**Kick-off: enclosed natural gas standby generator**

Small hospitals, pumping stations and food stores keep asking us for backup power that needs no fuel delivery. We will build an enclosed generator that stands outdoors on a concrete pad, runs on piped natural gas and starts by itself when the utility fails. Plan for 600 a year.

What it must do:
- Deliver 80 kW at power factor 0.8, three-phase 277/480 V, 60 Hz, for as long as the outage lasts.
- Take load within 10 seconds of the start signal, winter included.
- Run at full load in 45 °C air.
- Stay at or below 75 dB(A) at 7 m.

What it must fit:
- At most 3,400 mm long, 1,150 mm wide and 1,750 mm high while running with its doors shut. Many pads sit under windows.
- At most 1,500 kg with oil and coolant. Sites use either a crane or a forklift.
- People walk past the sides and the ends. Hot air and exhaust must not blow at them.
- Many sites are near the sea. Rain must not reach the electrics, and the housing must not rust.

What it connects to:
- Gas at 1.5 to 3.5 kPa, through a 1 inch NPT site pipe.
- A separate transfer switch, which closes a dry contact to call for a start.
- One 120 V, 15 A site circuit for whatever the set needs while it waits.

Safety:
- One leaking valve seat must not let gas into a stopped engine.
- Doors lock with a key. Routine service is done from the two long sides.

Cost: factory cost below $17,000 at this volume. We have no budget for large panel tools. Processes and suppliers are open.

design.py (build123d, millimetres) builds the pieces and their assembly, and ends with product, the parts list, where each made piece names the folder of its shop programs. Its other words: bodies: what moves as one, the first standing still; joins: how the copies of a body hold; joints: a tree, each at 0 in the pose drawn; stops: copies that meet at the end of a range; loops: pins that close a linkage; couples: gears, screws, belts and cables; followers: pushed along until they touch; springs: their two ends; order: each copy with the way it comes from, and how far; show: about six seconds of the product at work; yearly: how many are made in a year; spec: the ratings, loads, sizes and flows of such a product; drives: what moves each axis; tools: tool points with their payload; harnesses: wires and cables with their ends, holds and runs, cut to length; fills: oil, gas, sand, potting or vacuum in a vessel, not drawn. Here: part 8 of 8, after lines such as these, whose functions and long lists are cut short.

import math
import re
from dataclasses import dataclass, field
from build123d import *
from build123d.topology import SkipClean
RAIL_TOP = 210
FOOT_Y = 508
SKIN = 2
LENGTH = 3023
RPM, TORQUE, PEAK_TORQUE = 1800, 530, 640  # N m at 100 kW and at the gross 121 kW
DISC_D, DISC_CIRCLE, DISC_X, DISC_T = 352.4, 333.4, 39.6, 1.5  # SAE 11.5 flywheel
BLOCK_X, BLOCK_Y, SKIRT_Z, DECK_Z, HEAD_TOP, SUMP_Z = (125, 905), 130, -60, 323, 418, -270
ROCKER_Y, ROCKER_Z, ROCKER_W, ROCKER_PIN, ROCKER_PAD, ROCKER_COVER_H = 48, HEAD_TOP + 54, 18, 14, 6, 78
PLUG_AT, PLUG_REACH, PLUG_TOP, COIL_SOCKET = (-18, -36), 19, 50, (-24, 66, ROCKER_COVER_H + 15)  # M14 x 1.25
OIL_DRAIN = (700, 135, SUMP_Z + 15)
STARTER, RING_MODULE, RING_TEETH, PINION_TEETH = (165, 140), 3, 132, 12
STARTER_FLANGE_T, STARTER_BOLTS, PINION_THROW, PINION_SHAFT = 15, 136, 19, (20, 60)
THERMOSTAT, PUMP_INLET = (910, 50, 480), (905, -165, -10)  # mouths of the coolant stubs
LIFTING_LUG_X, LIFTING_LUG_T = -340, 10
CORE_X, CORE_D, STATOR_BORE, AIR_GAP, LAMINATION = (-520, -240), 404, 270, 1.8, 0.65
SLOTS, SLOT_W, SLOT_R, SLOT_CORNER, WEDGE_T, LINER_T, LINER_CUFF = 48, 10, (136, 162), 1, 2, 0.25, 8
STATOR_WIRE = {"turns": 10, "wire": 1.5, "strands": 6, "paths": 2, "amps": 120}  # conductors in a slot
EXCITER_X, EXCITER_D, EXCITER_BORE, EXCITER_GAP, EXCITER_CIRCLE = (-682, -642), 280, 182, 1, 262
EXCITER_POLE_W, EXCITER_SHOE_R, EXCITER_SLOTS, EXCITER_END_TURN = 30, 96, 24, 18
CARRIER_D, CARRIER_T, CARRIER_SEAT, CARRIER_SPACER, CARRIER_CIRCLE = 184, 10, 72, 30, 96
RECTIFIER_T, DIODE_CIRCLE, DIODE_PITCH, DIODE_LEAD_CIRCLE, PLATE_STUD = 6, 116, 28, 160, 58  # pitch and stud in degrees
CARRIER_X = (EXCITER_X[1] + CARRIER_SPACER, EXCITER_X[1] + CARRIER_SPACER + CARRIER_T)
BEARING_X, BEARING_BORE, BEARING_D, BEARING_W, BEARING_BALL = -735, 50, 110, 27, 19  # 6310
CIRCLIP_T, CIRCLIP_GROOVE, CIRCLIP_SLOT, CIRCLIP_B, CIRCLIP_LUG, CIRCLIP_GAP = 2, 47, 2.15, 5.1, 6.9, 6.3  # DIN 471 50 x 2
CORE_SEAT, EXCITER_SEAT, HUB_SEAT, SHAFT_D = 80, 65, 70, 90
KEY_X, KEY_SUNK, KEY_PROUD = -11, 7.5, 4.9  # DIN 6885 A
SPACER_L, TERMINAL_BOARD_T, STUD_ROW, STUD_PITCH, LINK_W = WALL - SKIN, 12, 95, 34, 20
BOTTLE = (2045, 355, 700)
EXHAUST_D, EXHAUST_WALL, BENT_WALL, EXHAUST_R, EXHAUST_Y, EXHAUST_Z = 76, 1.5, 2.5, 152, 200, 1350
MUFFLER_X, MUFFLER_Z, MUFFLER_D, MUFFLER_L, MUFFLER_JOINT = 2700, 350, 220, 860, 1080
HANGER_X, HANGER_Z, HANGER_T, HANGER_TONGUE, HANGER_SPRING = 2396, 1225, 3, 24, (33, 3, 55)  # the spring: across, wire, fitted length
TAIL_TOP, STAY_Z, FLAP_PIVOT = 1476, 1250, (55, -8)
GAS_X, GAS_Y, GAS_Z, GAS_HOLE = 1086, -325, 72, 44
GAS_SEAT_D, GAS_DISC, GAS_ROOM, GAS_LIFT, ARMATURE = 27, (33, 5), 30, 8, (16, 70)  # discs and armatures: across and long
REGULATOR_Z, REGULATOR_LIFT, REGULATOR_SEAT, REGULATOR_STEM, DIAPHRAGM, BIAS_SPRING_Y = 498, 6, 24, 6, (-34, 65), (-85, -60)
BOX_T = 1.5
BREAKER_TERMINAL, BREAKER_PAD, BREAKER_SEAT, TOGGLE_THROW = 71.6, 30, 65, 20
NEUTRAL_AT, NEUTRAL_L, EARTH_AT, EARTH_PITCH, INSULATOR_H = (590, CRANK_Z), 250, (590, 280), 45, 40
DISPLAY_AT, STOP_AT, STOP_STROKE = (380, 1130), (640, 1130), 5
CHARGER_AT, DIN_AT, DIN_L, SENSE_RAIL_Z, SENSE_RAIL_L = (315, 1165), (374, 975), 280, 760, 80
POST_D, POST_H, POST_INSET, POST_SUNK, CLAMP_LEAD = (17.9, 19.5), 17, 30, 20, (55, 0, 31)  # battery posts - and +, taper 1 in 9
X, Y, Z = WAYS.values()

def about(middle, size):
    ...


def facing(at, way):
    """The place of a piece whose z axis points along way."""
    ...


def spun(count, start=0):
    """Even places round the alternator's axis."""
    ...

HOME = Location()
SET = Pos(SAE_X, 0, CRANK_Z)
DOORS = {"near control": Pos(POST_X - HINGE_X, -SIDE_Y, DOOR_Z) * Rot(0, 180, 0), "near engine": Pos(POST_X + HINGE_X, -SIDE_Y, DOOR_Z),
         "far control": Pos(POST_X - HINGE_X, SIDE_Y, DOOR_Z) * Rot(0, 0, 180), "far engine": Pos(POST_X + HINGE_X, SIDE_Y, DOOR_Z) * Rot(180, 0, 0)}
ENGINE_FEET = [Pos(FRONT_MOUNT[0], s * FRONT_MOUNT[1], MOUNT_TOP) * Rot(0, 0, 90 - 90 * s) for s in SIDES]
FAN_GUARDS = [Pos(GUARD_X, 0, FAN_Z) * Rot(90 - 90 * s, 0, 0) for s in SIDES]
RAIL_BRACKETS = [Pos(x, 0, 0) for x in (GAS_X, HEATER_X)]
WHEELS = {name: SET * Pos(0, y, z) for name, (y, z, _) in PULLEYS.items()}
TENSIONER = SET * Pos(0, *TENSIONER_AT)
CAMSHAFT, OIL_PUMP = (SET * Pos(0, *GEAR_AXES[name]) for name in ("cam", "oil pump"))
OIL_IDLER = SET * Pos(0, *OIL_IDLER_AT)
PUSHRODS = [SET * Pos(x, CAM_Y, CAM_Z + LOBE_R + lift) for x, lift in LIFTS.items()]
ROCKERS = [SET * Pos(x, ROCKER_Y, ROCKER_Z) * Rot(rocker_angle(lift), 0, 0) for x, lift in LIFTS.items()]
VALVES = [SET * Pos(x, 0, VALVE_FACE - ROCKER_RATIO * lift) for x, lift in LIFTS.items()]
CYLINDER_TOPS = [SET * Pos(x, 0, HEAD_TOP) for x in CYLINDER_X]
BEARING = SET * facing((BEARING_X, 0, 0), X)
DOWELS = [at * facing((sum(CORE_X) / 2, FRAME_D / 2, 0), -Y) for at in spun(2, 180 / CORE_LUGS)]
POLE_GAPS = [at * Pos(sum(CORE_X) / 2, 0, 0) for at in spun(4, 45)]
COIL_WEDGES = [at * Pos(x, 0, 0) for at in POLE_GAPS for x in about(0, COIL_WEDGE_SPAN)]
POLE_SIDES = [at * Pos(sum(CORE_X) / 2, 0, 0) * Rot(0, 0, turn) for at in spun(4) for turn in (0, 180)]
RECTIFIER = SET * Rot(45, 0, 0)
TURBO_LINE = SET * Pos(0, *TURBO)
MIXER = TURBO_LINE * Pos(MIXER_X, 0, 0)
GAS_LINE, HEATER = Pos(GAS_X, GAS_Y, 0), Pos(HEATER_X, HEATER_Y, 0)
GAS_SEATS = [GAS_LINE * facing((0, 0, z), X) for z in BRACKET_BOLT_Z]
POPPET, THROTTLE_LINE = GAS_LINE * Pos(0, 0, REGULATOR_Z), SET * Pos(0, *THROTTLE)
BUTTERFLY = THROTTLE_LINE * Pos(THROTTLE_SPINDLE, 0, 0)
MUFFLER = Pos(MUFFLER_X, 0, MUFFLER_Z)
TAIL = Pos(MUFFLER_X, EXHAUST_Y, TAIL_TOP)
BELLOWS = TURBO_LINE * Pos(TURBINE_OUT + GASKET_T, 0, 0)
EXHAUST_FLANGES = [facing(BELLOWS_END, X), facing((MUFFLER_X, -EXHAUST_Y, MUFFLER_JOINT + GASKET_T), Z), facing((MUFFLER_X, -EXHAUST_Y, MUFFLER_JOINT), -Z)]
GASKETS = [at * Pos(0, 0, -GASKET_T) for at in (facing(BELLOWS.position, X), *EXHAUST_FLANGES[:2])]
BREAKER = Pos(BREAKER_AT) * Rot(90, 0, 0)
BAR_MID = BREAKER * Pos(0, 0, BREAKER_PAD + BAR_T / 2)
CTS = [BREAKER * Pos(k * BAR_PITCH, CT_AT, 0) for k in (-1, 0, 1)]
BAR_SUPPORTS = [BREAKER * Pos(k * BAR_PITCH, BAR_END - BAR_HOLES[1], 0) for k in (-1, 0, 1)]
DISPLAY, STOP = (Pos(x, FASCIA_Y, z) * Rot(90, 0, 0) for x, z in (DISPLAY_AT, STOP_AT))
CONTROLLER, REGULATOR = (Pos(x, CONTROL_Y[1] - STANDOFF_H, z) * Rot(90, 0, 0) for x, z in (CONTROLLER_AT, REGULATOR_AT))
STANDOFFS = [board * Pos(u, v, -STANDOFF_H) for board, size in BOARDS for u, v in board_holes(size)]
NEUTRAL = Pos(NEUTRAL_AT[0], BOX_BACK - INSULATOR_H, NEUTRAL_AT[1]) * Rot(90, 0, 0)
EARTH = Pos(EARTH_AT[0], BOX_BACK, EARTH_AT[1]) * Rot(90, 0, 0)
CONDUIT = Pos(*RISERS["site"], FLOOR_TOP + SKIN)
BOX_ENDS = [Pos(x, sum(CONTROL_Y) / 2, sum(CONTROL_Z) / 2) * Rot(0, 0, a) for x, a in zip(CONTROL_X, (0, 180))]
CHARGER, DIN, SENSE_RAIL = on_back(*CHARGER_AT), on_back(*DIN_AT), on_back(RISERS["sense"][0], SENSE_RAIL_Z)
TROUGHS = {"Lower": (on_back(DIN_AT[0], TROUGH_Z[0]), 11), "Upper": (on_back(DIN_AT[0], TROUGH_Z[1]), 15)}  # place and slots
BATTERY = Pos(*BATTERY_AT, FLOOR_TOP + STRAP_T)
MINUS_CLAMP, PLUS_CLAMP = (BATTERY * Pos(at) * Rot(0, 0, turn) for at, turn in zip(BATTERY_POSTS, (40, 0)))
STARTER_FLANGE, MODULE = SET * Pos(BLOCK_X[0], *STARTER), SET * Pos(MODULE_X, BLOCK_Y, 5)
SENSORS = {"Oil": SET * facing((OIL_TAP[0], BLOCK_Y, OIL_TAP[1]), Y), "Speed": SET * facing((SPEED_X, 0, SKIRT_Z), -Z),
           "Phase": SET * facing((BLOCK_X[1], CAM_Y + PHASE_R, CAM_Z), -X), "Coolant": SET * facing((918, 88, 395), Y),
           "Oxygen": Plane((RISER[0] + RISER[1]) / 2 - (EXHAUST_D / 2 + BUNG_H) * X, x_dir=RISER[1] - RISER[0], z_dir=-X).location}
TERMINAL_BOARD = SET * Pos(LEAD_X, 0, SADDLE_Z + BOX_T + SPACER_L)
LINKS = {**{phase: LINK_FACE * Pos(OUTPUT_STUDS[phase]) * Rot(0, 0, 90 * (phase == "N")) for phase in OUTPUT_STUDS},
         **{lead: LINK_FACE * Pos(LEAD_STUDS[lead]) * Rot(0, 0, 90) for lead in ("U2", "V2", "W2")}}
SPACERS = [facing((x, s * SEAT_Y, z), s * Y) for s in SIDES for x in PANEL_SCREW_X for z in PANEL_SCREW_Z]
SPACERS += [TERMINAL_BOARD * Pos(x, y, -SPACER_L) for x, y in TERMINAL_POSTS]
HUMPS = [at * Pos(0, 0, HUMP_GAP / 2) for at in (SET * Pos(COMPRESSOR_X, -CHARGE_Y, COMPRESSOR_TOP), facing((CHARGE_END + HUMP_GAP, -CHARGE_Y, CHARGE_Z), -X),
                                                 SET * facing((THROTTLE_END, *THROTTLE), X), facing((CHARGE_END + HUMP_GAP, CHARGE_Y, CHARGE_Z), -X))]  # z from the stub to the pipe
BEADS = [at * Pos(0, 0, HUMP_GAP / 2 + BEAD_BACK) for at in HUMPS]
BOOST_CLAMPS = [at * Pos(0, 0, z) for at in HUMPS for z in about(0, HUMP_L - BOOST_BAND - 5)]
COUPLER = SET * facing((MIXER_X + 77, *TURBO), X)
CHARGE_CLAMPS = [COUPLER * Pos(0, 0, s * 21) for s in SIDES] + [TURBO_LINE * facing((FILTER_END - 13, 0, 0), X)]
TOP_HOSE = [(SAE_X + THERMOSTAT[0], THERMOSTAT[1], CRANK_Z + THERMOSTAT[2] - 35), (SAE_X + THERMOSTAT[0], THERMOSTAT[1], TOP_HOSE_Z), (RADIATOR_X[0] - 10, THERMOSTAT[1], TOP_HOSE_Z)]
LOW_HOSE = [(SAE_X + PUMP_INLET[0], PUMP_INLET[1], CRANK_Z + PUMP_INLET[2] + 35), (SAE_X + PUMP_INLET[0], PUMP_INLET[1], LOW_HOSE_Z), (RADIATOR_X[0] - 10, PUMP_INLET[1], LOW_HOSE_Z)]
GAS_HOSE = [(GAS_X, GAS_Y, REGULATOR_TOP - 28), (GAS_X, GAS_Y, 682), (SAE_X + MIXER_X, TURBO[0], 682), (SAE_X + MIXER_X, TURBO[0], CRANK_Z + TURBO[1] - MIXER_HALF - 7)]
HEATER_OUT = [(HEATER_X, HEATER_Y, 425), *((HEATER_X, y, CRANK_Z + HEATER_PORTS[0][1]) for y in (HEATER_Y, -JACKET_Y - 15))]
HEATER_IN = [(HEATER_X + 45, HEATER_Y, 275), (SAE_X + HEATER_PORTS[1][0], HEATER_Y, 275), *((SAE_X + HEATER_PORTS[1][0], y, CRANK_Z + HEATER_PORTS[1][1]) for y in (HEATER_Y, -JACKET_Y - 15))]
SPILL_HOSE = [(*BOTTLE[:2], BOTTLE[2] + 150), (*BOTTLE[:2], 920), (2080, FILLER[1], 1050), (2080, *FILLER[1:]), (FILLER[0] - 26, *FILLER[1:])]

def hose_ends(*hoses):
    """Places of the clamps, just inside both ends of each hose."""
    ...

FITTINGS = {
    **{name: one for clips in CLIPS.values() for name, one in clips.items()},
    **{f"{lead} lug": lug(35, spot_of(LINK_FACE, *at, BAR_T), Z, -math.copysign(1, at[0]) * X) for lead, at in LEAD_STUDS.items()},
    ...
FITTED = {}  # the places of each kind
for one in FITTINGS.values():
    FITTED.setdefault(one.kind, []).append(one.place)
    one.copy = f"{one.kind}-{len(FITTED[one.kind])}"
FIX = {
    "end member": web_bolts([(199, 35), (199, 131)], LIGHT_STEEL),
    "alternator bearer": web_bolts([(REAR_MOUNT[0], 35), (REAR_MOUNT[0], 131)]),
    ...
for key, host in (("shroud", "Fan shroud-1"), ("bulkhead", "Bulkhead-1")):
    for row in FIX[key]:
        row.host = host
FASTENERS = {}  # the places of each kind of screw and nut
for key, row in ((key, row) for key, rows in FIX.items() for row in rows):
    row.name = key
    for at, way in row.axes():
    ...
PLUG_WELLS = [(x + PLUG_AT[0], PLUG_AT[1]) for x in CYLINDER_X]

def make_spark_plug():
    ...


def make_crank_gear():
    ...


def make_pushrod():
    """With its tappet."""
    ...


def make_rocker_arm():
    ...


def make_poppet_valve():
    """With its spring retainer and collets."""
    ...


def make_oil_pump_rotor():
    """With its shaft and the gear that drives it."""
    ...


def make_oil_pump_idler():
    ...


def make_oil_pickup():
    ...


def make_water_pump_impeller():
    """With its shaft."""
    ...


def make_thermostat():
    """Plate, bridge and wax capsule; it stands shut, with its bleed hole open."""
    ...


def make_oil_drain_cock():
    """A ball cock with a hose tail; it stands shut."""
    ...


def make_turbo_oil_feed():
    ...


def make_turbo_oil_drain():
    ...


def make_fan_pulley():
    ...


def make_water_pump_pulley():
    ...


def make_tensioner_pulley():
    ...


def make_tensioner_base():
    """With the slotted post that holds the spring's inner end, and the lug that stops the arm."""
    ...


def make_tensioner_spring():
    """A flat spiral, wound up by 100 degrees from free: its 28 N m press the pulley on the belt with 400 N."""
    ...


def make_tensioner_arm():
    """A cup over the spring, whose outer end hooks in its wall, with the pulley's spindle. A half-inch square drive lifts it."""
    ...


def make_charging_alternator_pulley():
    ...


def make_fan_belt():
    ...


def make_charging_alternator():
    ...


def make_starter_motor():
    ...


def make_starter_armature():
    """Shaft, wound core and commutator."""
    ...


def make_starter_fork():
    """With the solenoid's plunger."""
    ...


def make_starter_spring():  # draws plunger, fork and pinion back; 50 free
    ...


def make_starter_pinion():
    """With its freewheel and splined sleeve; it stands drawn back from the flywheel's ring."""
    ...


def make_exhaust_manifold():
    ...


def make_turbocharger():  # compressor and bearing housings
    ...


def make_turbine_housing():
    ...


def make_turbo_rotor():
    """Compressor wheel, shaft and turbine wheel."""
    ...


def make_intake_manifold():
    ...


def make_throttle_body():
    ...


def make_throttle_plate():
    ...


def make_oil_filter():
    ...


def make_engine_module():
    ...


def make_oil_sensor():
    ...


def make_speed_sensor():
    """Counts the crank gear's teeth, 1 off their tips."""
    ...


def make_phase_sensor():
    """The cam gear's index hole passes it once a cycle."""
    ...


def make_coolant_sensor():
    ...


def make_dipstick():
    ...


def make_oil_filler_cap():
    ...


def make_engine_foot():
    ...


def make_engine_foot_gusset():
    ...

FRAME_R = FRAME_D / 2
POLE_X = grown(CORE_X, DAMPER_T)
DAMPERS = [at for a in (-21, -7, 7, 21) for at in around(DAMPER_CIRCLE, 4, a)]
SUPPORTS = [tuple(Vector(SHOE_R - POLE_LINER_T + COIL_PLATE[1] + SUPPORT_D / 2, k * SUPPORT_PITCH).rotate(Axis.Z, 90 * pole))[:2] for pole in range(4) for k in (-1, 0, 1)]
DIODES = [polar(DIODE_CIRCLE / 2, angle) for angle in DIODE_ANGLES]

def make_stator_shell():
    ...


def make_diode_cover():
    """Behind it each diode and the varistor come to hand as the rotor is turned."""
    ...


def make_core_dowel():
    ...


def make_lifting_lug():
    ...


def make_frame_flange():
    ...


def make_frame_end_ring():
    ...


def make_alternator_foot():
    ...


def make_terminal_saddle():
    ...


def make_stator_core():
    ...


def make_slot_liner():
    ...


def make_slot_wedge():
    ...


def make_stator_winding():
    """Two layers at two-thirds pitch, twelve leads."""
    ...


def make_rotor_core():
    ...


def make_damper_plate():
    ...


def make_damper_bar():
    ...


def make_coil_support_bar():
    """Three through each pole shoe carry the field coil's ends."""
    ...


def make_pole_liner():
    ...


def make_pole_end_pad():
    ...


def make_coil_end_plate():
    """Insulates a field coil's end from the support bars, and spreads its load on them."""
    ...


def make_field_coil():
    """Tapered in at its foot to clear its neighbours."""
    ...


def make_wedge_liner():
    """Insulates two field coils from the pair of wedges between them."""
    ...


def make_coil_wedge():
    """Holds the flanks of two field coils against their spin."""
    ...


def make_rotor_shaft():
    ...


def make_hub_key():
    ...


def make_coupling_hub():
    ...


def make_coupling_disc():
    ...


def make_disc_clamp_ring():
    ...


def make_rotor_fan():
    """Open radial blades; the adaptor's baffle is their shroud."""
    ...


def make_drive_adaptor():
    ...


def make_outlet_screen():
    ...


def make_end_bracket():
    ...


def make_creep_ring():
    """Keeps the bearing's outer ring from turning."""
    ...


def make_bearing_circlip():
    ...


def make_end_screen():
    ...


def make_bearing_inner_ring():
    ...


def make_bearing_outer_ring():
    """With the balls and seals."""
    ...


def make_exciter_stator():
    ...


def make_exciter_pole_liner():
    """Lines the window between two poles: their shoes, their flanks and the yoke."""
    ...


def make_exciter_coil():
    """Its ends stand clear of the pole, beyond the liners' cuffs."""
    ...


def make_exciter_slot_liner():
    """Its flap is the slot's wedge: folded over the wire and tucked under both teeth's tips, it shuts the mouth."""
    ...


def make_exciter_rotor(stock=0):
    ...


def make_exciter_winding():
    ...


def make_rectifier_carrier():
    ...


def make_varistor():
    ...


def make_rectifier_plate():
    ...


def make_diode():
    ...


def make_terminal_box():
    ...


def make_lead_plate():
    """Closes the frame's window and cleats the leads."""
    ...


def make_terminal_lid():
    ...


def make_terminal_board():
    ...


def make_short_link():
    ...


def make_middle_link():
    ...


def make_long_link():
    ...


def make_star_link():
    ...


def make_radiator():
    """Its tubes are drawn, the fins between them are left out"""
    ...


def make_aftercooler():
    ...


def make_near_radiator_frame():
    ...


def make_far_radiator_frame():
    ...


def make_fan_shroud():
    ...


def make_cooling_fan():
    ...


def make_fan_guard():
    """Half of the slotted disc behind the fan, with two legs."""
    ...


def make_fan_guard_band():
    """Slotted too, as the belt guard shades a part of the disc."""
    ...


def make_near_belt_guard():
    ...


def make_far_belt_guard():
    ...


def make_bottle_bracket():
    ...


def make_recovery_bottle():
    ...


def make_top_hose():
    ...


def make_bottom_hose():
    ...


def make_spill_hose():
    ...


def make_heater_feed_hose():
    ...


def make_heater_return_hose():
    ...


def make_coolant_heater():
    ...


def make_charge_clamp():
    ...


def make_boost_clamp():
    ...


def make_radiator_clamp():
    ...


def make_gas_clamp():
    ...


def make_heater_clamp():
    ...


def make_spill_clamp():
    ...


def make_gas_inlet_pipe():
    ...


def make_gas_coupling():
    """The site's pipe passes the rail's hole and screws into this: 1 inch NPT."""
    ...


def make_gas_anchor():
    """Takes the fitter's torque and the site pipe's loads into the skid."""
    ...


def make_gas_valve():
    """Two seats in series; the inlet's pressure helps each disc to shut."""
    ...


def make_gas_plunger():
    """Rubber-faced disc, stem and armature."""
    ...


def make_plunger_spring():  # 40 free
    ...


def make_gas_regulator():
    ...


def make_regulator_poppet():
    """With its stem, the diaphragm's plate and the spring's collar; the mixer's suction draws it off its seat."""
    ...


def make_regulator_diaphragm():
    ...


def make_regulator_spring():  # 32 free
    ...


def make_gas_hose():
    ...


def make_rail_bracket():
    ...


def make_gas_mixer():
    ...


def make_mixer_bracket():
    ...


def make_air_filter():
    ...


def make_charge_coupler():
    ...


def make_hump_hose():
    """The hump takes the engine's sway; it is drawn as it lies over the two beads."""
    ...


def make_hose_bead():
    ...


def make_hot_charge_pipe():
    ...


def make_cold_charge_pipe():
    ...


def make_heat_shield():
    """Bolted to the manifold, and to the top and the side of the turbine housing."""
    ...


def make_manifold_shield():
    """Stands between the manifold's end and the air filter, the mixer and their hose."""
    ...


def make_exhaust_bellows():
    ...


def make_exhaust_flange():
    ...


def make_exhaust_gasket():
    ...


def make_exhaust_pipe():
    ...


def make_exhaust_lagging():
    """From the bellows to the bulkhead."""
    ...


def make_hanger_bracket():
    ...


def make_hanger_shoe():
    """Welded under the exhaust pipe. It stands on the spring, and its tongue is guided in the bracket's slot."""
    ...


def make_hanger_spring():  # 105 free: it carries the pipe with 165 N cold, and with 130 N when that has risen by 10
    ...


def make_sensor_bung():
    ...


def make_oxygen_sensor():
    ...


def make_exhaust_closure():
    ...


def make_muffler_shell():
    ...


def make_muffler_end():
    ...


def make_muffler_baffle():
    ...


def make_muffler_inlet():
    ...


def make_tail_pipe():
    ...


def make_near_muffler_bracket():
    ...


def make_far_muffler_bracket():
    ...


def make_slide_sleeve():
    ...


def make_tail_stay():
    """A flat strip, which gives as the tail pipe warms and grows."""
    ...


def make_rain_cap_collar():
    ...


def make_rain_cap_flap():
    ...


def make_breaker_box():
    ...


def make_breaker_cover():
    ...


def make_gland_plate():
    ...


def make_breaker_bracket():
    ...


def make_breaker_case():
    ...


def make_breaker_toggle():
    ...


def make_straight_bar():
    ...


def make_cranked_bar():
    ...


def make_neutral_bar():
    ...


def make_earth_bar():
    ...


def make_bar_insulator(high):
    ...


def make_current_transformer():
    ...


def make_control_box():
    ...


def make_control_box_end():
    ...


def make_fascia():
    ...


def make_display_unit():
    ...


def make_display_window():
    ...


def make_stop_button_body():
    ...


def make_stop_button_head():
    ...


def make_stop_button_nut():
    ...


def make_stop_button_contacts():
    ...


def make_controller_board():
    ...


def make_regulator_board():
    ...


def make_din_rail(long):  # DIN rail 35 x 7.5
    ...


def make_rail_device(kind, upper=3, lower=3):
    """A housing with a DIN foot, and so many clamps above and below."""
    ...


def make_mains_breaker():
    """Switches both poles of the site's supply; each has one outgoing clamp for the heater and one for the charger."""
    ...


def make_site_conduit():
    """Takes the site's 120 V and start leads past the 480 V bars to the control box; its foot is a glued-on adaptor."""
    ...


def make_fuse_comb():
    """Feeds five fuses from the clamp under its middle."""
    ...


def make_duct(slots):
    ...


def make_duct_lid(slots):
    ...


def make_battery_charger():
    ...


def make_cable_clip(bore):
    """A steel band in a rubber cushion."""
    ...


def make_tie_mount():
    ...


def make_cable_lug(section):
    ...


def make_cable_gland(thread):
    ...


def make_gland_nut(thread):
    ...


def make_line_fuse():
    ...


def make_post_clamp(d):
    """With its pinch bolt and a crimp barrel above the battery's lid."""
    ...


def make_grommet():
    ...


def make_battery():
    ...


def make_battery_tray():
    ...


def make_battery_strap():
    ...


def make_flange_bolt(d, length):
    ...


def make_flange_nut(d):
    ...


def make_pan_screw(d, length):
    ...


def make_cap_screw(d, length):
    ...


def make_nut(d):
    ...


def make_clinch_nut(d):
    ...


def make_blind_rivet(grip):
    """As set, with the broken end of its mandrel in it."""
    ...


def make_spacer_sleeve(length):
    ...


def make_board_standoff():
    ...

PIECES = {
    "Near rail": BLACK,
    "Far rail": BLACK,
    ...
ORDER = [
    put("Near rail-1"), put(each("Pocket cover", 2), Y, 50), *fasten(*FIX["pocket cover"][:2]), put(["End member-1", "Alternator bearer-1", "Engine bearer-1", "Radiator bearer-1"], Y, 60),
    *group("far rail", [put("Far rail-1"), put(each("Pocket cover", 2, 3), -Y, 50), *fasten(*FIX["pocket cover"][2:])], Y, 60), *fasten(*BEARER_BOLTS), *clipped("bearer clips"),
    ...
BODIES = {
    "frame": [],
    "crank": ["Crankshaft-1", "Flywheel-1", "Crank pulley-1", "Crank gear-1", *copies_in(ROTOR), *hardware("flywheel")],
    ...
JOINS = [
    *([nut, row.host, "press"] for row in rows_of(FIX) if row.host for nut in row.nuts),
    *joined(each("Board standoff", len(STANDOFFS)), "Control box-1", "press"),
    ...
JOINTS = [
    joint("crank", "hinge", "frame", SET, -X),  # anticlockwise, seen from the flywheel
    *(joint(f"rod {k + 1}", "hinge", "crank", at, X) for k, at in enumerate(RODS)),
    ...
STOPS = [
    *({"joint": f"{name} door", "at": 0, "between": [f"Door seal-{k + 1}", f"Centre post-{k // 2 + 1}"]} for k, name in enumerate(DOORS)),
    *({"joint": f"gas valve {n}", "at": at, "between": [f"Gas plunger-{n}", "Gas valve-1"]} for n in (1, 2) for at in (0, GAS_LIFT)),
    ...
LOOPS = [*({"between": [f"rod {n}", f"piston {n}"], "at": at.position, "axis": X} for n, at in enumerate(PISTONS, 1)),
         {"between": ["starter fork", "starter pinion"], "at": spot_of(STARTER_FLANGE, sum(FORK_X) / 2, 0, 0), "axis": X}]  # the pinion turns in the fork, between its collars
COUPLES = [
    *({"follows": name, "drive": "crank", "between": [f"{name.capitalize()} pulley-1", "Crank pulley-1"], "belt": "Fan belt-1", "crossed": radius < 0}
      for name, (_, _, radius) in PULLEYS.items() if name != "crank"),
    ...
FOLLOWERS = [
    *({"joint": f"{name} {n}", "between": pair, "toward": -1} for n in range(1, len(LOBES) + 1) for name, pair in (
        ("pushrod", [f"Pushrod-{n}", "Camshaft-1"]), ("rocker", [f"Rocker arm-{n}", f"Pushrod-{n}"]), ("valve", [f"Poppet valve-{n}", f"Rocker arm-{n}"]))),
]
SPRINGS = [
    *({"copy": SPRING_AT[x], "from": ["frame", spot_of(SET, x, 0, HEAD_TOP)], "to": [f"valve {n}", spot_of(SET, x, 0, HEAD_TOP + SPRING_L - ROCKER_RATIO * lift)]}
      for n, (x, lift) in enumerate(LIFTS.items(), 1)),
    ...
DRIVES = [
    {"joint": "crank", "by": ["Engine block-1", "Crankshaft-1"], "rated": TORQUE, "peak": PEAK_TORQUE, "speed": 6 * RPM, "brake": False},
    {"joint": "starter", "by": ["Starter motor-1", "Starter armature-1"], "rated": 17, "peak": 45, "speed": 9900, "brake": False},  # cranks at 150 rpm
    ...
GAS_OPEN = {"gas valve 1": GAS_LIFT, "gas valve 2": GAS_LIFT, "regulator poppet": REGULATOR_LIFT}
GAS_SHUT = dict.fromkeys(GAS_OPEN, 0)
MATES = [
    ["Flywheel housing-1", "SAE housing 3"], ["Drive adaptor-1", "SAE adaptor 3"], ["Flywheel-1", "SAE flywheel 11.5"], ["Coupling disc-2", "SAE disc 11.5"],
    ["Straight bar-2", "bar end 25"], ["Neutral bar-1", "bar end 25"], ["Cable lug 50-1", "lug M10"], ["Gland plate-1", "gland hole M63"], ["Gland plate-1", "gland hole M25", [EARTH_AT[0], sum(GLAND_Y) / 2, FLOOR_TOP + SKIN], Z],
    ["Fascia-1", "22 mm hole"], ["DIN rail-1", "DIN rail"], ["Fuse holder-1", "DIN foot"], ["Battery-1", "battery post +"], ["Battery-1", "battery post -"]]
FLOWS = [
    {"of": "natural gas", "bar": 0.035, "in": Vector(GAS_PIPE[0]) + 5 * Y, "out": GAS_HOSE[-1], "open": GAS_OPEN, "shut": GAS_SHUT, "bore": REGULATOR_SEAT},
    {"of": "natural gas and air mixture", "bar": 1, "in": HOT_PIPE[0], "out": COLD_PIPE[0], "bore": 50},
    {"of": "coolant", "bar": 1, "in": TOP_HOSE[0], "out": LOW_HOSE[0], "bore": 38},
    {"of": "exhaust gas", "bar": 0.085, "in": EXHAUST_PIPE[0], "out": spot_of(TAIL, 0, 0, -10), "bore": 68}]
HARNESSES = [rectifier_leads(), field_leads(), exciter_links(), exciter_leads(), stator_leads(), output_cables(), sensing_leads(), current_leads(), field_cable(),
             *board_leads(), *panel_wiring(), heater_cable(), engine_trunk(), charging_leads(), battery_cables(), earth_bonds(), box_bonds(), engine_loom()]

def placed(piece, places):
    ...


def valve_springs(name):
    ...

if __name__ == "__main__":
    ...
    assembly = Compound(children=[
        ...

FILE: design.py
        SET * make_crank_gear(),  # Crank gear-1
        *placed(make_pushrod(), PUSHRODS),  # Pushrod
        *placed(make_rocker_arm(), ROCKERS),  # Rocker arm
        *placed(make_poppet_valve(), VALVES),  # Poppet valve
        *valve_springs("Valve spring"),  # Valve spring
        *valve_springs("Half open valve spring"),  # Half open valve spring
        *valve_springs("Open valve spring"),  # Open valve spring
        *placed(make_spark_plug(), [SET * Pos(*at, DECK_Z + PLUG_REACH) for at in PLUG_WELLS]),  # Spark plug
        OIL_PUMP * make_oil_pump_rotor(),  # Oil pump rotor-1
        OIL_IDLER * make_oil_pump_idler(),  # Oil pump idler-1
        SET * make_oil_pickup(),  # Oil pickup-1
        SET * Pos(OIL_DRAIN) * make_oil_drain_cock(),  # Oil drain cock-1
        SET * make_turbo_oil_feed(),  # Turbo oil feed-1
        SET * make_turbo_oil_drain(),  # Turbo oil drain-1
        WHEELS["water pump"] * make_water_pump_impeller(),  # Water pump impeller-1
        SET * Pos(THERMOSTAT) * Pos(0, 0, -60) * make_thermostat(),  # Thermostat-1
        TURBO_LINE * make_turbo_rotor(),  # Turbo rotor-1
        WHEELS["fan"] * make_fan_pulley(),  # Fan pulley-1
        WHEELS["water pump"] * make_water_pump_pulley(),  # Water pump pulley-1
        WHEELS["tensioner"] * make_tensioner_pulley(),  # Tensioner pulley-1
        TENSIONER * make_tensioner_base(),  # Tensioner base-1
        TENSIONER * make_tensioner_spring(),  # Tensioner spring-1
        TENSIONER * make_tensioner_arm(),  # Tensioner arm-1
        WHEELS["charging alternator"] * make_charging_alternator_pulley(),  # Charging alternator pulley-1
        SET * make_fan_belt(),  # Fan belt-1
        WHEELS["charging alternator"] * make_charging_alternator(),  # Charging alternator-1
        STARTER_FLANGE * make_starter_motor(),  # Starter motor-1
        STARTER_FLANGE * make_starter_armature(),  # Starter armature-1
        STARTER_FLANGE * make_starter_fork(),  # Starter fork-1
        STARTER_FLANGE * make_starter_spring(),  # Starter spring-1
        STARTER_FLANGE * make_starter_pinion(),  # Starter pinion-1
        SET * make_exhaust_manifold(),  # Exhaust manifold-1
        TURBO_LINE * make_turbocharger(),  # Turbocharger-1
        TURBO_LINE * make_turbine_housing(),  # Turbine housing-1
        SET * make_intake_manifold(),  # Intake manifold-1
        THROTTLE_LINE * make_throttle_body(),  # Throttle body-1
        BUTTERFLY * make_throttle_plate(),  # Throttle plate-1
        SET * Pos(745, -BLOCK_Y - 60, 15) * make_oil_filter(),  # Oil filter-1
        MODULE * make_engine_module(),  # Engine module-1
        SENSORS["Oil"] * make_oil_sensor(),  # Oil sensor-1
        SENSORS["Speed"] * make_speed_sensor(),  # Speed sensor-1
        SENSORS["Phase"] * make_phase_sensor(),  # Phase sensor-1
        SENSORS["Coolant"] * make_coolant_sensor(),  # Coolant sensor-1
        SENSORS["Oxygen"] * make_oxygen_sensor(),  # Oxygen sensor-1
        SENSORS["Oxygen"] * make_sensor_bung(),  # Sensor bung-1
        SET * Pos(530, BLOCK_Y + 20, -20) * make_dipstick(),  # Dipstick-1
        CYLINDER_TOPS[1] * Pos(20, 0, ROCKER_COVER_H) * make_oil_filler_cap(),  # Oil filler cap-1
        *placed(make_engine_foot(), ENGINE_FEET),  # Engine foot
        *placed(make_engine_foot_gusset(), ENGINE_FEET),  # Engine foot gusset
        SET * make_stator_shell(),  # Stator shell-1
        SET * make_frame_flange(),  # Frame flange-1
        SET * make_frame_end_ring(),  # Frame end ring-1
        SET * Pos(LIFTING_LUG_X, 0, FRAME_R) * make_lifting_lug(),  # Lifting lug-1
        SET * make_alternator_foot(),  # Alternator foot-1
        SET * make_terminal_saddle(),  # Terminal saddle-1
        SET * make_stator_core(),  # Stator core-1
        *placed(make_core_dowel(), DOWELS),  # Core dowel
        *placed(make_slot_liner(), spun(SLOTS)),  # Slot liner
        *placed(make_slot_wedge(), spun(SLOTS)),  # Slot wedge
        SET * make_stator_winding(),  # Stator winding-1
        SET * make_rotor_shaft(),  # Rotor shaft-1
        SET * make_rotor_core(),  # Rotor core-1
        *placed(make_damper_plate(), [SET * Pos(x, 0, 0) for x in (POLE_X[0], CORE_X[1])]),  # Damper plate
        *placed(make_damper_bar(), [SET * Pos(0, *spot) for spot in DAMPERS]),  # Damper bar
        *placed(make_coil_support_bar(), [SET * Pos(0, *spot) for spot in SUPPORTS]),  # Coil support bar
        *placed(make_pole_liner(), POLE_SIDES),  # Pole liner
        *placed(make_pole_end_pad(), POLE_SIDES),  # Pole end pad
        *placed(make_coil_end_plate(), POLE_SIDES),  # Coil end plate
        *placed(make_wedge_liner(), POLE_GAPS),  # Wedge liner
        *placed(make_coil_wedge(), COIL_WEDGES),  # Coil wedge
        *placed(make_field_coil(), spun(4)),  # Field coil
        SET * Pos(KEY_X, 0, HUB_SEAT / 2 - KEY_SUNK) * make_hub_key(),  # Hub key-1
        SET * make_coupling_hub(),  # Coupling hub-1
        *placed(make_coupling_disc(), [SET * Pos(k * DISC_T, 0, 0) for k in range(2)]),  # Coupling disc
        SET * make_disc_clamp_ring(),  # Disc clamp ring-1
        SET * make_rotor_fan(),  # Rotor fan-1
        SET * make_drive_adaptor(),  # Drive adaptor-1
        *placed(make_outlet_screen(), spun(2)),  # Outlet screen
        SET * make_end_bracket(),  # End bracket-1
        SET * make_end_screen(),  # End screen-1
        SET * make_diode_cover(),  # Diode cover-1
        BEARING * make_bearing_inner_ring(),  # Bearing inner ring-1
        BEARING * make_bearing_outer_ring(),  # Bearing outer ring-1
        BEARING * Pos(0, 0, -CIRCLIP_T) * make_bearing_circlip(),  # Bearing circlip-1
        BEARING * Pos(0, 0, BEARING_W / 2) * make_creep_ring(),  # Creep ring-1
        SET * make_exciter_stator(),  # Exciter stator-1
        *placed(make_exciter_pole_liner(), spun(8)),  # Exciter pole liner
        *placed(make_exciter_coil(), spun(8, 22.5)),  # Exciter coil
        SET * make_exciter_rotor(),  # Exciter rotor-1
        *placed(make_exciter_slot_liner(), spun(EXCITER_SLOTS)),  # Exciter slot liner
        SET * make_exciter_winding(),  # Exciter winding-1
        RECTIFIER * make_rectifier_carrier(),  # Rectifier carrier-1
        *placed(make_spacer_sleeve(CARRIER_SPACER), [RECTIFIER * facing((EXCITER_X[1], *spot[1:]), X) for spot in FIX["carrier"][0].spots]),  # Carrier spacer
        RECTIFIER * make_varistor(),  # Varistor-1
        *placed(make_rectifier_plate(), [RECTIFIER * Rot(turn, 0, 0) for turn in (0, 180)]),  # Rectifier plate
        *placed(make_diode(), [RECTIFIER * facing((CARRIER_X[1] + RECTIFIER_T, *spot), X) for spot in DIODES]),  # Diode
        SET * make_terminal_box(),  # Terminal box-1
        SET * make_terminal_lid(),  # Terminal lid-1
        TERMINAL_BOARD * make_terminal_board(),  # Terminal board-1
        SET * make_lead_plate(),  # Lead plate-1
        *placed(make_short_link(), [LINKS[name] for name in ("W", "U2", "V2", "W2")]),  # Short link
        LINKS["V"] * make_middle_link(),  # Middle link-1
        LINKS["U"] * make_long_link(),  # Long link-1
        LINKS["N"] * make_star_link(),  # Star link-1
        HOME * make_radiator(),  # Radiator-1
        HOME * make_aftercooler(),  # Aftercooler-1
        HOME * make_near_radiator_frame(),  # Near radiator frame-1
        HOME * make_far_radiator_frame(),  # Far radiator frame-1
        HOME * make_fan_shroud(),  # Fan shroud-1
        WHEELS["fan"] * make_cooling_fan(),  # Cooling fan-1
        *placed(make_fan_guard(), FAN_GUARDS),  # Fan guard
        *placed(make_fan_guard_band(), FAN_GUARDS),  # Fan guard band
        SET * make_near_belt_guard(),  # Near belt guard-1
        SET * make_far_belt_guard(),  # Far belt guard-1
        HOME * make_bottle_bracket(),  # Bottle bracket-1
        Pos(BOTTLE) * make_recovery_bottle(),  # Recovery bottle-1
        HOME * make_top_hose(),  # Top hose-1
        HOME * make_bottom_hose(),  # Bottom hose-1
        HOME * make_spill_hose(),  # Spill hose-1
        HOME * make_heater_feed_hose(),  # Heater feed hose-1
        HOME * make_heater_return_hose(),  # Heater return hose-1
        HEATER * make_coolant_heater(),  # Coolant heater-1
        *placed(make_charge_clamp(), CHARGE_CLAMPS),  # Charge clamp
        *placed(make_boost_clamp(), BOOST_CLAMPS),  # Boost clamp
        *placed(make_radiator_clamp(), hose_ends(TOP_HOSE, LOW_HOSE)),  # Radiator clamp
        *placed(make_gas_clamp(), hose_ends(GAS_HOSE)),  # Gas clamp
        *placed(make_heater_clamp(), hose_ends(HEATER_IN, HEATER_OUT)),  # Heater clamp
        *placed(make_spill_clamp(), hose_ends(SPILL_HOSE)),  # Spill clamp
        HOME * make_gas_inlet_pipe(),  # Gas inlet pipe-1
        Pos(GAS_X, 0, GAS_Z) * make_gas_coupling(),  # Gas coupling-1
        HOME * make_gas_anchor(),  # Gas anchor-1
        GAS_LINE * make_gas_valve(),  # Gas valve-1
        *placed(make_gas_plunger(), GAS_SEATS),  # Gas plunger
        *placed(make_plunger_spring(), [at * Pos(0, 0, GAS_DISC[1]) for at in GAS_SEATS]),  # Plunger spring
        GAS_LINE * make_gas_regulator(),  # Gas regulator-1
        POPPET * make_regulator_poppet(),  # Regulator poppet-1
        POPPET * make_regulator_diaphragm(),  # Regulator diaphragm-1
        POPPET * facing((0, BIAS_SPRING_Y[0], 0), Y) * make_regulator_spring(),  # Regulator spring-1
        HOME * make_gas_hose(),  # Gas hose-1
        *placed(make_rail_bracket(), RAIL_BRACKETS),  # Rail bracket
        MIXER * make_gas_mixer(),  # Gas mixer-1
        SET * make_mixer_bracket(),  # Mixer bracket-1
        TURBO_LINE * make_air_filter(),  # Air filter-1
        COUPLER * make_charge_coupler(),  # Charge coupler-1
        *placed(make_hump_hose(), HUMPS),  # Hump hose
        *placed(make_hose_bead(), BEADS),  # Hose bead
        HOME * make_hot_charge_pipe(),  # Hot charge pipe-1
        HOME * make_cold_charge_pipe(),  # Cold charge pipe-1
        SET * make_heat_shield(),  # Heat shield-1
        SET * make_manifold_shield(),  # Manifold shield-1
        BELLOWS * make_exhaust_bellows(),  # Exhaust bellows-1
        *placed(make_exhaust_flange(), EXHAUST_FLANGES),  # Exhaust flange
        *placed(make_exhaust_gasket(), GASKETS),  # Exhaust gasket
        HOME * make_exhaust_pipe(),  # Exhaust pipe-1
        HOME * make_exhaust_lagging(),  # Exhaust lagging-1
        HOME * make_hanger_bracket(),  # Hanger bracket-1
        Pos(HANGER_X, -EXHAUST_Y, 0) * make_hanger_shoe(),  # Hanger shoe-1
        Pos(HANGER_X, -EXHAUST_Y, HANGER_Z) * make_hanger_spring(),  # Hanger spring-1
        HOME * make_exhaust_closure(),  # Exhaust closure-1
        MUFFLER * make_muffler_shell(),  # Muffler shell-1
        *placed(make_muffler_end(), [MUFFLER * Pos(0, y, 0) for y in about(0, MUFFLER_L - 12)]),  # Muffler end
        *placed(make_muffler_baffle(), [MUFFLER * Pos(0, y, 0) for y in about(0, 2 * EXHAUST_Y - 140)]),  # Muffler baffle
        MUFFLER * Pos(0, -EXHAUST_Y, 0) * make_muffler_inlet(),  # Muffler inlet-1
        MUFFLER * Pos(0, EXHAUST_Y, 0) * make_tail_pipe(),  # Tail pipe-1
        HOME * make_near_muffler_bracket(),  # Near muffler bracket-1
        HOME * make_far_muffler_bracket(),  # Far muffler bracket-1
        *placed(make_slide_sleeve(), [Pos(x, y, RAIL_TOP) for x, y, _ in FIX["muffler slide"][0].spots]),  # Slide sleeve
        HOME * make_tail_stay(),  # Tail stay-1
        TAIL * make_rain_cap_collar(),  # Rain cap collar-1
        TAIL * make_rain_cap_flap(),  # Rain cap flap-1
        HOME * make_breaker_box(),  # Breaker box-1
        HOME * make_breaker_cover(),  # Breaker cover-1
        HOME * make_gland_plate(),  # Gland plate-1
        HOME * make_breaker_bracket(),  # Breaker bracket-1
        BREAKER * make_breaker_case(),  # Breaker case-1
        BREAKER * make_breaker_toggle(),  # Breaker toggle-1
        *placed(make_straight_bar(), [BAR_MID * Rot(0, 0, a) for a in (0, 180)]),  # Straight bar
        *placed(make_cranked_bar(), [BAR_MID * Rot(a, b, 0) for a in (0, 180) for b in (0, 180)]),  # Cranked bar
        NEUTRAL * make_neutral_bar(),  # Neutral bar-1
        EARTH * make_earth_bar(),  # Earth bar-1
        *placed(make_bar_insulator(INSULATOR_H), [NEUTRAL * Pos(0, y, -INSULATOR_H) for _, y, _ in FIX["neutral"][0].spots]),  # Bar insulator
        *placed(make_bar_insulator(BREAKER_PAD), BAR_SUPPORTS),  # Bar support
        *placed(make_current_transformer(), CTS),  # Current transformer
        HOME * make_control_box(),  # Control box-1
        *placed(make_control_box_end(), BOX_ENDS),  # Control box end
        HOME * make_fascia(),  # Fascia-1
        DISPLAY * make_display_unit(),  # Display unit-1
        DISPLAY * make_display_window(),  # Display window-1
        STOP * make_stop_button_body(),  # Stop button body-1
        STOP * make_stop_button_head(),  # Stop button head-1
        STOP * make_stop_button_nut(),  # Stop button nut-1
        STOP * make_stop_button_contacts(),  # Stop button contacts-1
        CONTROLLER * make_controller_board(),  # Controller board-1
        REGULATOR * make_regulator_board(),  # Regulator board-1
        DIN * make_din_rail(DIN_L),  # DIN rail-1
        SENSE_RAIL * make_din_rail(SENSE_RAIL_L),  # Short DIN rail-1
        *placed(make_rail_device("Terminal block"), FITTED["Terminal block"]),  # Terminal block
        *placed(make_rail_device("Minus block"), FITTED["Minus block"]),  # Minus block
        *placed(make_rail_device("Earth block"), FITTED["Earth block"]),  # Earth block
        *placed(make_mains_breaker(), FITTED["Mains breaker"]),  # Mains breaker
        CONDUIT * make_site_conduit(),  # Site conduit-1
        *placed(make_rail_device("Fuse holder", 1, 1), FITTED["Fuse holder"]),  # Fuse holder
        *placed(make_rail_device("Rail relay", 3, 1), FITTED["Rail relay"]),  # Rail relay
        FITTINGS["engine fuse"].place * make_fuse_comb(),  # Fuse comb-1
        TROUGHS["Lower"][0] * make_duct(TROUGHS["Lower"][1]),  # Lower duct-1
        TROUGHS["Lower"][0] * make_duct_lid(TROUGHS["Lower"][1]),  # Lower duct lid-1
        TROUGHS["Upper"][0] * make_duct(TROUGHS["Upper"][1]),  # Upper duct-1
        TROUGHS["Upper"][0] * make_duct_lid(TROUGHS["Upper"][1]),  # Upper duct lid-1
        CHARGER * make_battery_charger(),  # Battery charger-1
        *placed(make_grommet(), FITTED["Grommet"]),  # Grommet
        *placed(make_tie_mount(), FITTED["Tie mount"]),  # Tie mount
        *placed(make_cable_clip(7), FITTED["Cable clip 7"]),  # Cable clip 7
        *placed(make_cable_clip(13), FITTED["Cable clip 13"]),  # Cable clip 13
        *placed(make_cable_clip(18), FITTED["Cable clip 18"]),  # Cable clip 18
        *placed(make_cable_lug(35), FITTED["Cable lug 35"]),  # Cable lug 35
        *placed(make_cable_lug(50), FITTED["Cable lug 50"]),  # Cable lug 50
        *placed(make_cable_lug(70), FITTED["Cable lug 70"]),  # Cable lug 70
        *placed(make_cable_gland(16), FITTED["Cable gland M16"]),  # Cable gland M16
        *placed(make_gland_nut(16), FITTED["Cable gland M16"]),  # Gland nut M16
        *placed(make_cable_gland(20), FITTED["Cable gland M20"]),  # Cable gland M20
        *placed(make_gland_nut(20), FITTED["Cable gland M20"]),  # Gland nut M20
        *placed(make_cable_gland(25), FITTED["Cable gland M25"]),  # Cable gland M25
        *placed(make_gland_nut(25), [*FITTED["Cable gland M25"], CONDUIT * Pos(0, 0, BOX_T - SKIN)]),  # Gland nut M25
        FITTINGS["fuse"].place * make_line_fuse(),  # Line fuse-1
        MINUS_CLAMP * make_post_clamp(POST_D[0]),  # Minus clamp-1
        PLUS_CLAMP * make_post_clamp(POST_D[1]),  # Plus clamp-1
        BATTERY * make_battery(),  # Battery-1
        BATTERY * make_battery_tray(),  # Battery tray-1
        BATTERY * make_battery_strap(),  # Battery strap-1
        *placed(make_spacer_sleeve(SPACER_L), SPACERS),  # Spacer sleeve
        *placed(make_board_standoff(), STANDOFFS),  # Board standoff
        *placed(make_flange_bolt(6, 50), FASTENERS["Black bolt M6x50"]),  # Black bolt M6x50
        *placed(make_blind_rivet(2.5), FASTENERS["Blind rivet 4.8x6"]),  # Blind rivet 4.8x6

        *placed(make_blind_rivet(3), FASTENERS["Blind rivet 4.8x8"]),  # Blind rivet 4.8x8
        *placed(make_blind_rivet(4), FASTENERS["Blind rivet 4.8x10"]),  # Blind rivet 4.8x10
        *placed(make_blind_rivet(5.5), FASTENERS["Latch rivet 4.8x10"]),  # Latch rivet 4.8x10
        *placed(make_cap_screw(5, 70), FASTENERS["Cap screw M5x70"]),  # Cap screw M5x70
        *placed(make_cap_screw(6, 65), FASTENERS["Cap screw M6x65"]),  # Cap screw M6x65
        *placed(make_cap_screw(10, 20), FASTENERS["Cap screw M10x20"]),  # Cap screw M10x20
        *placed(make_clinch_nut(5), FASTENERS["Clinch nut M5"]),  # Clinch nut M5
        *placed(make_clinch_nut(6), FASTENERS["Clinch nut M6"]),  # Clinch nut M6
        *placed(make_flange_bolt(8, 16), FASTENERS["Exhaust bolt M8x16"]),  # Exhaust bolt M8x16
        *placed(make_flange_bolt(8, 20), FASTENERS["Exhaust bolt M8x20"]),  # Exhaust bolt M8x20
        *placed(make_flange_bolt(8, 30), FASTENERS["Exhaust bolt M8x30"]),  # Exhaust bolt M8x30
        *placed(make_flange_nut(8), FASTENERS["Exhaust nut M8"]),  # Exhaust nut M8
        *placed(make_flange_bolt(6, 12), FASTENERS["Flange bolt M6x12"]),  # Flange bolt M6x12
        *placed(make_flange_bolt(6, 16), FASTENERS["Flange bolt M6x16"]),  # Flange bolt M6x16
        *placed(make_flange_bolt(6, 25), FASTENERS["Flange bolt M6x25"]),  # Flange bolt M6x25
        *placed(make_flange_bolt(6, 30), FASTENERS["Flange bolt M6x30"]),  # Flange bolt M6x30
        *placed(make_flange_bolt(6, 50), FASTENERS["Flange bolt M6x50"]),  # Flange bolt M6x50
        *placed(make_flange_bolt(6, 60), FASTENERS["Flange bolt M6x60"]),  # Flange bolt M6x60
        *placed(make_flange_bolt(6, 90), FASTENERS["Flange bolt M6x90"]),  # Flange bolt M6x90
        *placed(make_flange_bolt(8, 12), FASTENERS["Flange bolt M8x12"]),  # Flange bolt M8x12
        *placed(make_flange_bolt(8, 16), FASTENERS["Flange bolt M8x16"]),  # Flange bolt M8x16
        *placed(make_flange_bolt(8, 20), FASTENERS["Flange bolt M8x20"]),  # Flange bolt M8x20
        *placed(make_flange_bolt(8, 30), FASTENERS["Flange bolt M8x30"]),  # Flange bolt M8x30
        *placed(make_flange_bolt(10, 25), FASTENERS["Flange bolt M10x25"]),  # Flange bolt M10x25
        *placed(make_flange_bolt(10, 30), FASTENERS["Flange bolt M10x30"]),  # Flange bolt M10x30
        *placed(make_flange_bolt(10, 45), FASTENERS["Flange bolt M10x45"]),  # Flange bolt M10x45
        *placed(make_flange_bolt(12, 25), FASTENERS["Flange bolt M12x25"]),  # Flange bolt M12x25
        *placed(make_flange_nut(6), FASTENERS["Flange nut M6"]),  # Flange nut M6
        *placed(make_flange_nut(8), FASTENERS["Flange nut M8"]),  # Flange nut M8
        *placed(make_flange_nut(10), FASTENERS["Flange nut M10"]),  # Flange nut M10
        *placed(make_flange_nut(12), FASTENERS["Flange nut M12"]),  # Flange nut M12
        *placed(make_nut(4), FASTENERS["Nut M4"]),  # Nut M4
        *placed(make_nut(10), FASTENERS["Nut M10"]),  # Nut M10
        *placed(make_pan_screw(4, 10), FASTENERS["Pan screw M4x10"]),  # Pan screw M4x10
    ])

product = {
    "name": "Enclosed 80 kW natural gas standby generator",
    "yearly": 600,
    "pieces": {name: piece if "bought" in piece else {"folder": name.lower().replace(" ", "_"), **piece} for name, piece in PIECES.items()},
    "bodies": BODIES,
    "joins": JOINS,
    "joints": JOINTS,
    "stops": STOPS,
    "loops": LOOPS,
    "couples": COUPLES,
    "followers": FOLLOWERS,
    "springs": SPRINGS,
    "drives": DRIVES,
    # Supplies and what they feed:
    #   277/480 V, 120 A from the stator: Stator leads, links, Output cables, current transformers, 150 A breaker, load bars, gland plate.
    #   277 V, 2 A from the line bars: Sensing leads, three 4 A fuses, regulator board, Field cable, Exciter leads, exciter coils.
    #   30 A from the exciter's armature: Rectifier leads, six diodes, Field leads, four field coils.
    #   12 V from the battery, 600 A while cranking: Battery cables to the starter. The charging alternator gives 50 A back by the Charging leads.
    #   12 V, fused at 30 A, from the starter's stud: Engine trunk, fuse comb, five fuses, Panel wiring, controller board and relays.
    #     The fuses are: charger 10 A, control 4 A, engine 12 A, start 16 A, gas 6 A.
    #   120 V, 9.5 A from the site: site conduit, 13 A mains breaker, Mains wiring, battery charger (6 A out) and, by the Heater cable, the coolant heater.
    #   Protective earth: earth bar, Earth bonds to alternator, engine and skid, Box bonds to control box, fascia and the earth block.
    # Drives and inputs:
    #   Starter solenoid, gas valves and engine module: the start, gas and engine relays, by the Engine trunk.
    #   Six coils, throttle, trim valve and the speed, phase, oil, coolant and oxygen sensors: the engine module, by the Engine loom; it reports on the CAN pair.
    #   Current transformers, display and regulator: the controller, by the Current leads, Display lead and Regulator link.
    #   Stop button: by the Stop lead, one contact takes the supply from all three relays' coils, the other tells the controller.
    #   The transfer switch's start contact: the remote block. Fan and water pump: the belt.
    "harnesses": HARNESSES,
    "order": ORDER,
    "show": [
        {"move": {f"{name} latch": 90 for name in DOORS}, "seconds": 0.4},
        {"move": {f"{name} door": 85 for name in DOORS}, "seconds": 1.4},
        {"move": {"starter fork": PINION_THROW, **GAS_OPEN, "throttle": 15}, "seconds": 0.2},
        {"move": {"crank": 90, "starter": 90 * RING_TEETH / PINION_TEETH}, "seconds": 0.8, "steady": True},
        {"move": {"crank": 180, "starter": 180 * RING_TEETH / PINION_TEETH, "starter fork": 0, "throttle": 60, "turbo": 360, "rain flap": 70}, "seconds": 0.4, "steady": True},
        {"move": {"crank": 1380, "turbo": 5040}, "seconds": 2.8, "steady": True},
        {"move": {"crank": 1440, "turbo": 5400, "stop button": STOP_STROKE, "breaker toggle": TOGGLE_THROW, **GAS_SHUT, "throttle": 0, "rain flap": 0}, "seconds": 0.5, "steady": True},
    ],
    "fills": [{"in": "Sump-1", "of": "mineral oil", "litres": 14.2}],
    "spec": {
        "size": [LENGTH, 2 * FOOT_Y, TAIL_TOP],
        "grams": 1262000,
        "volts": 480, "amps": STATOR_WIRE["amps"], "hz": 60, "ka": 36, "watts_lost": 7500, "cooling": "IC01", "ip": "IP23",
        "mates": MATES,
        "swap": {"pull": Z, "grip": "Near rail-1", "live": False, "tools": True},
        "loads": [{"joint": "crank", "newton_metres": TORQUE}, {"in": "Radiator-1", "bar": 1}],
        "flows": FLOWS,
    },
}
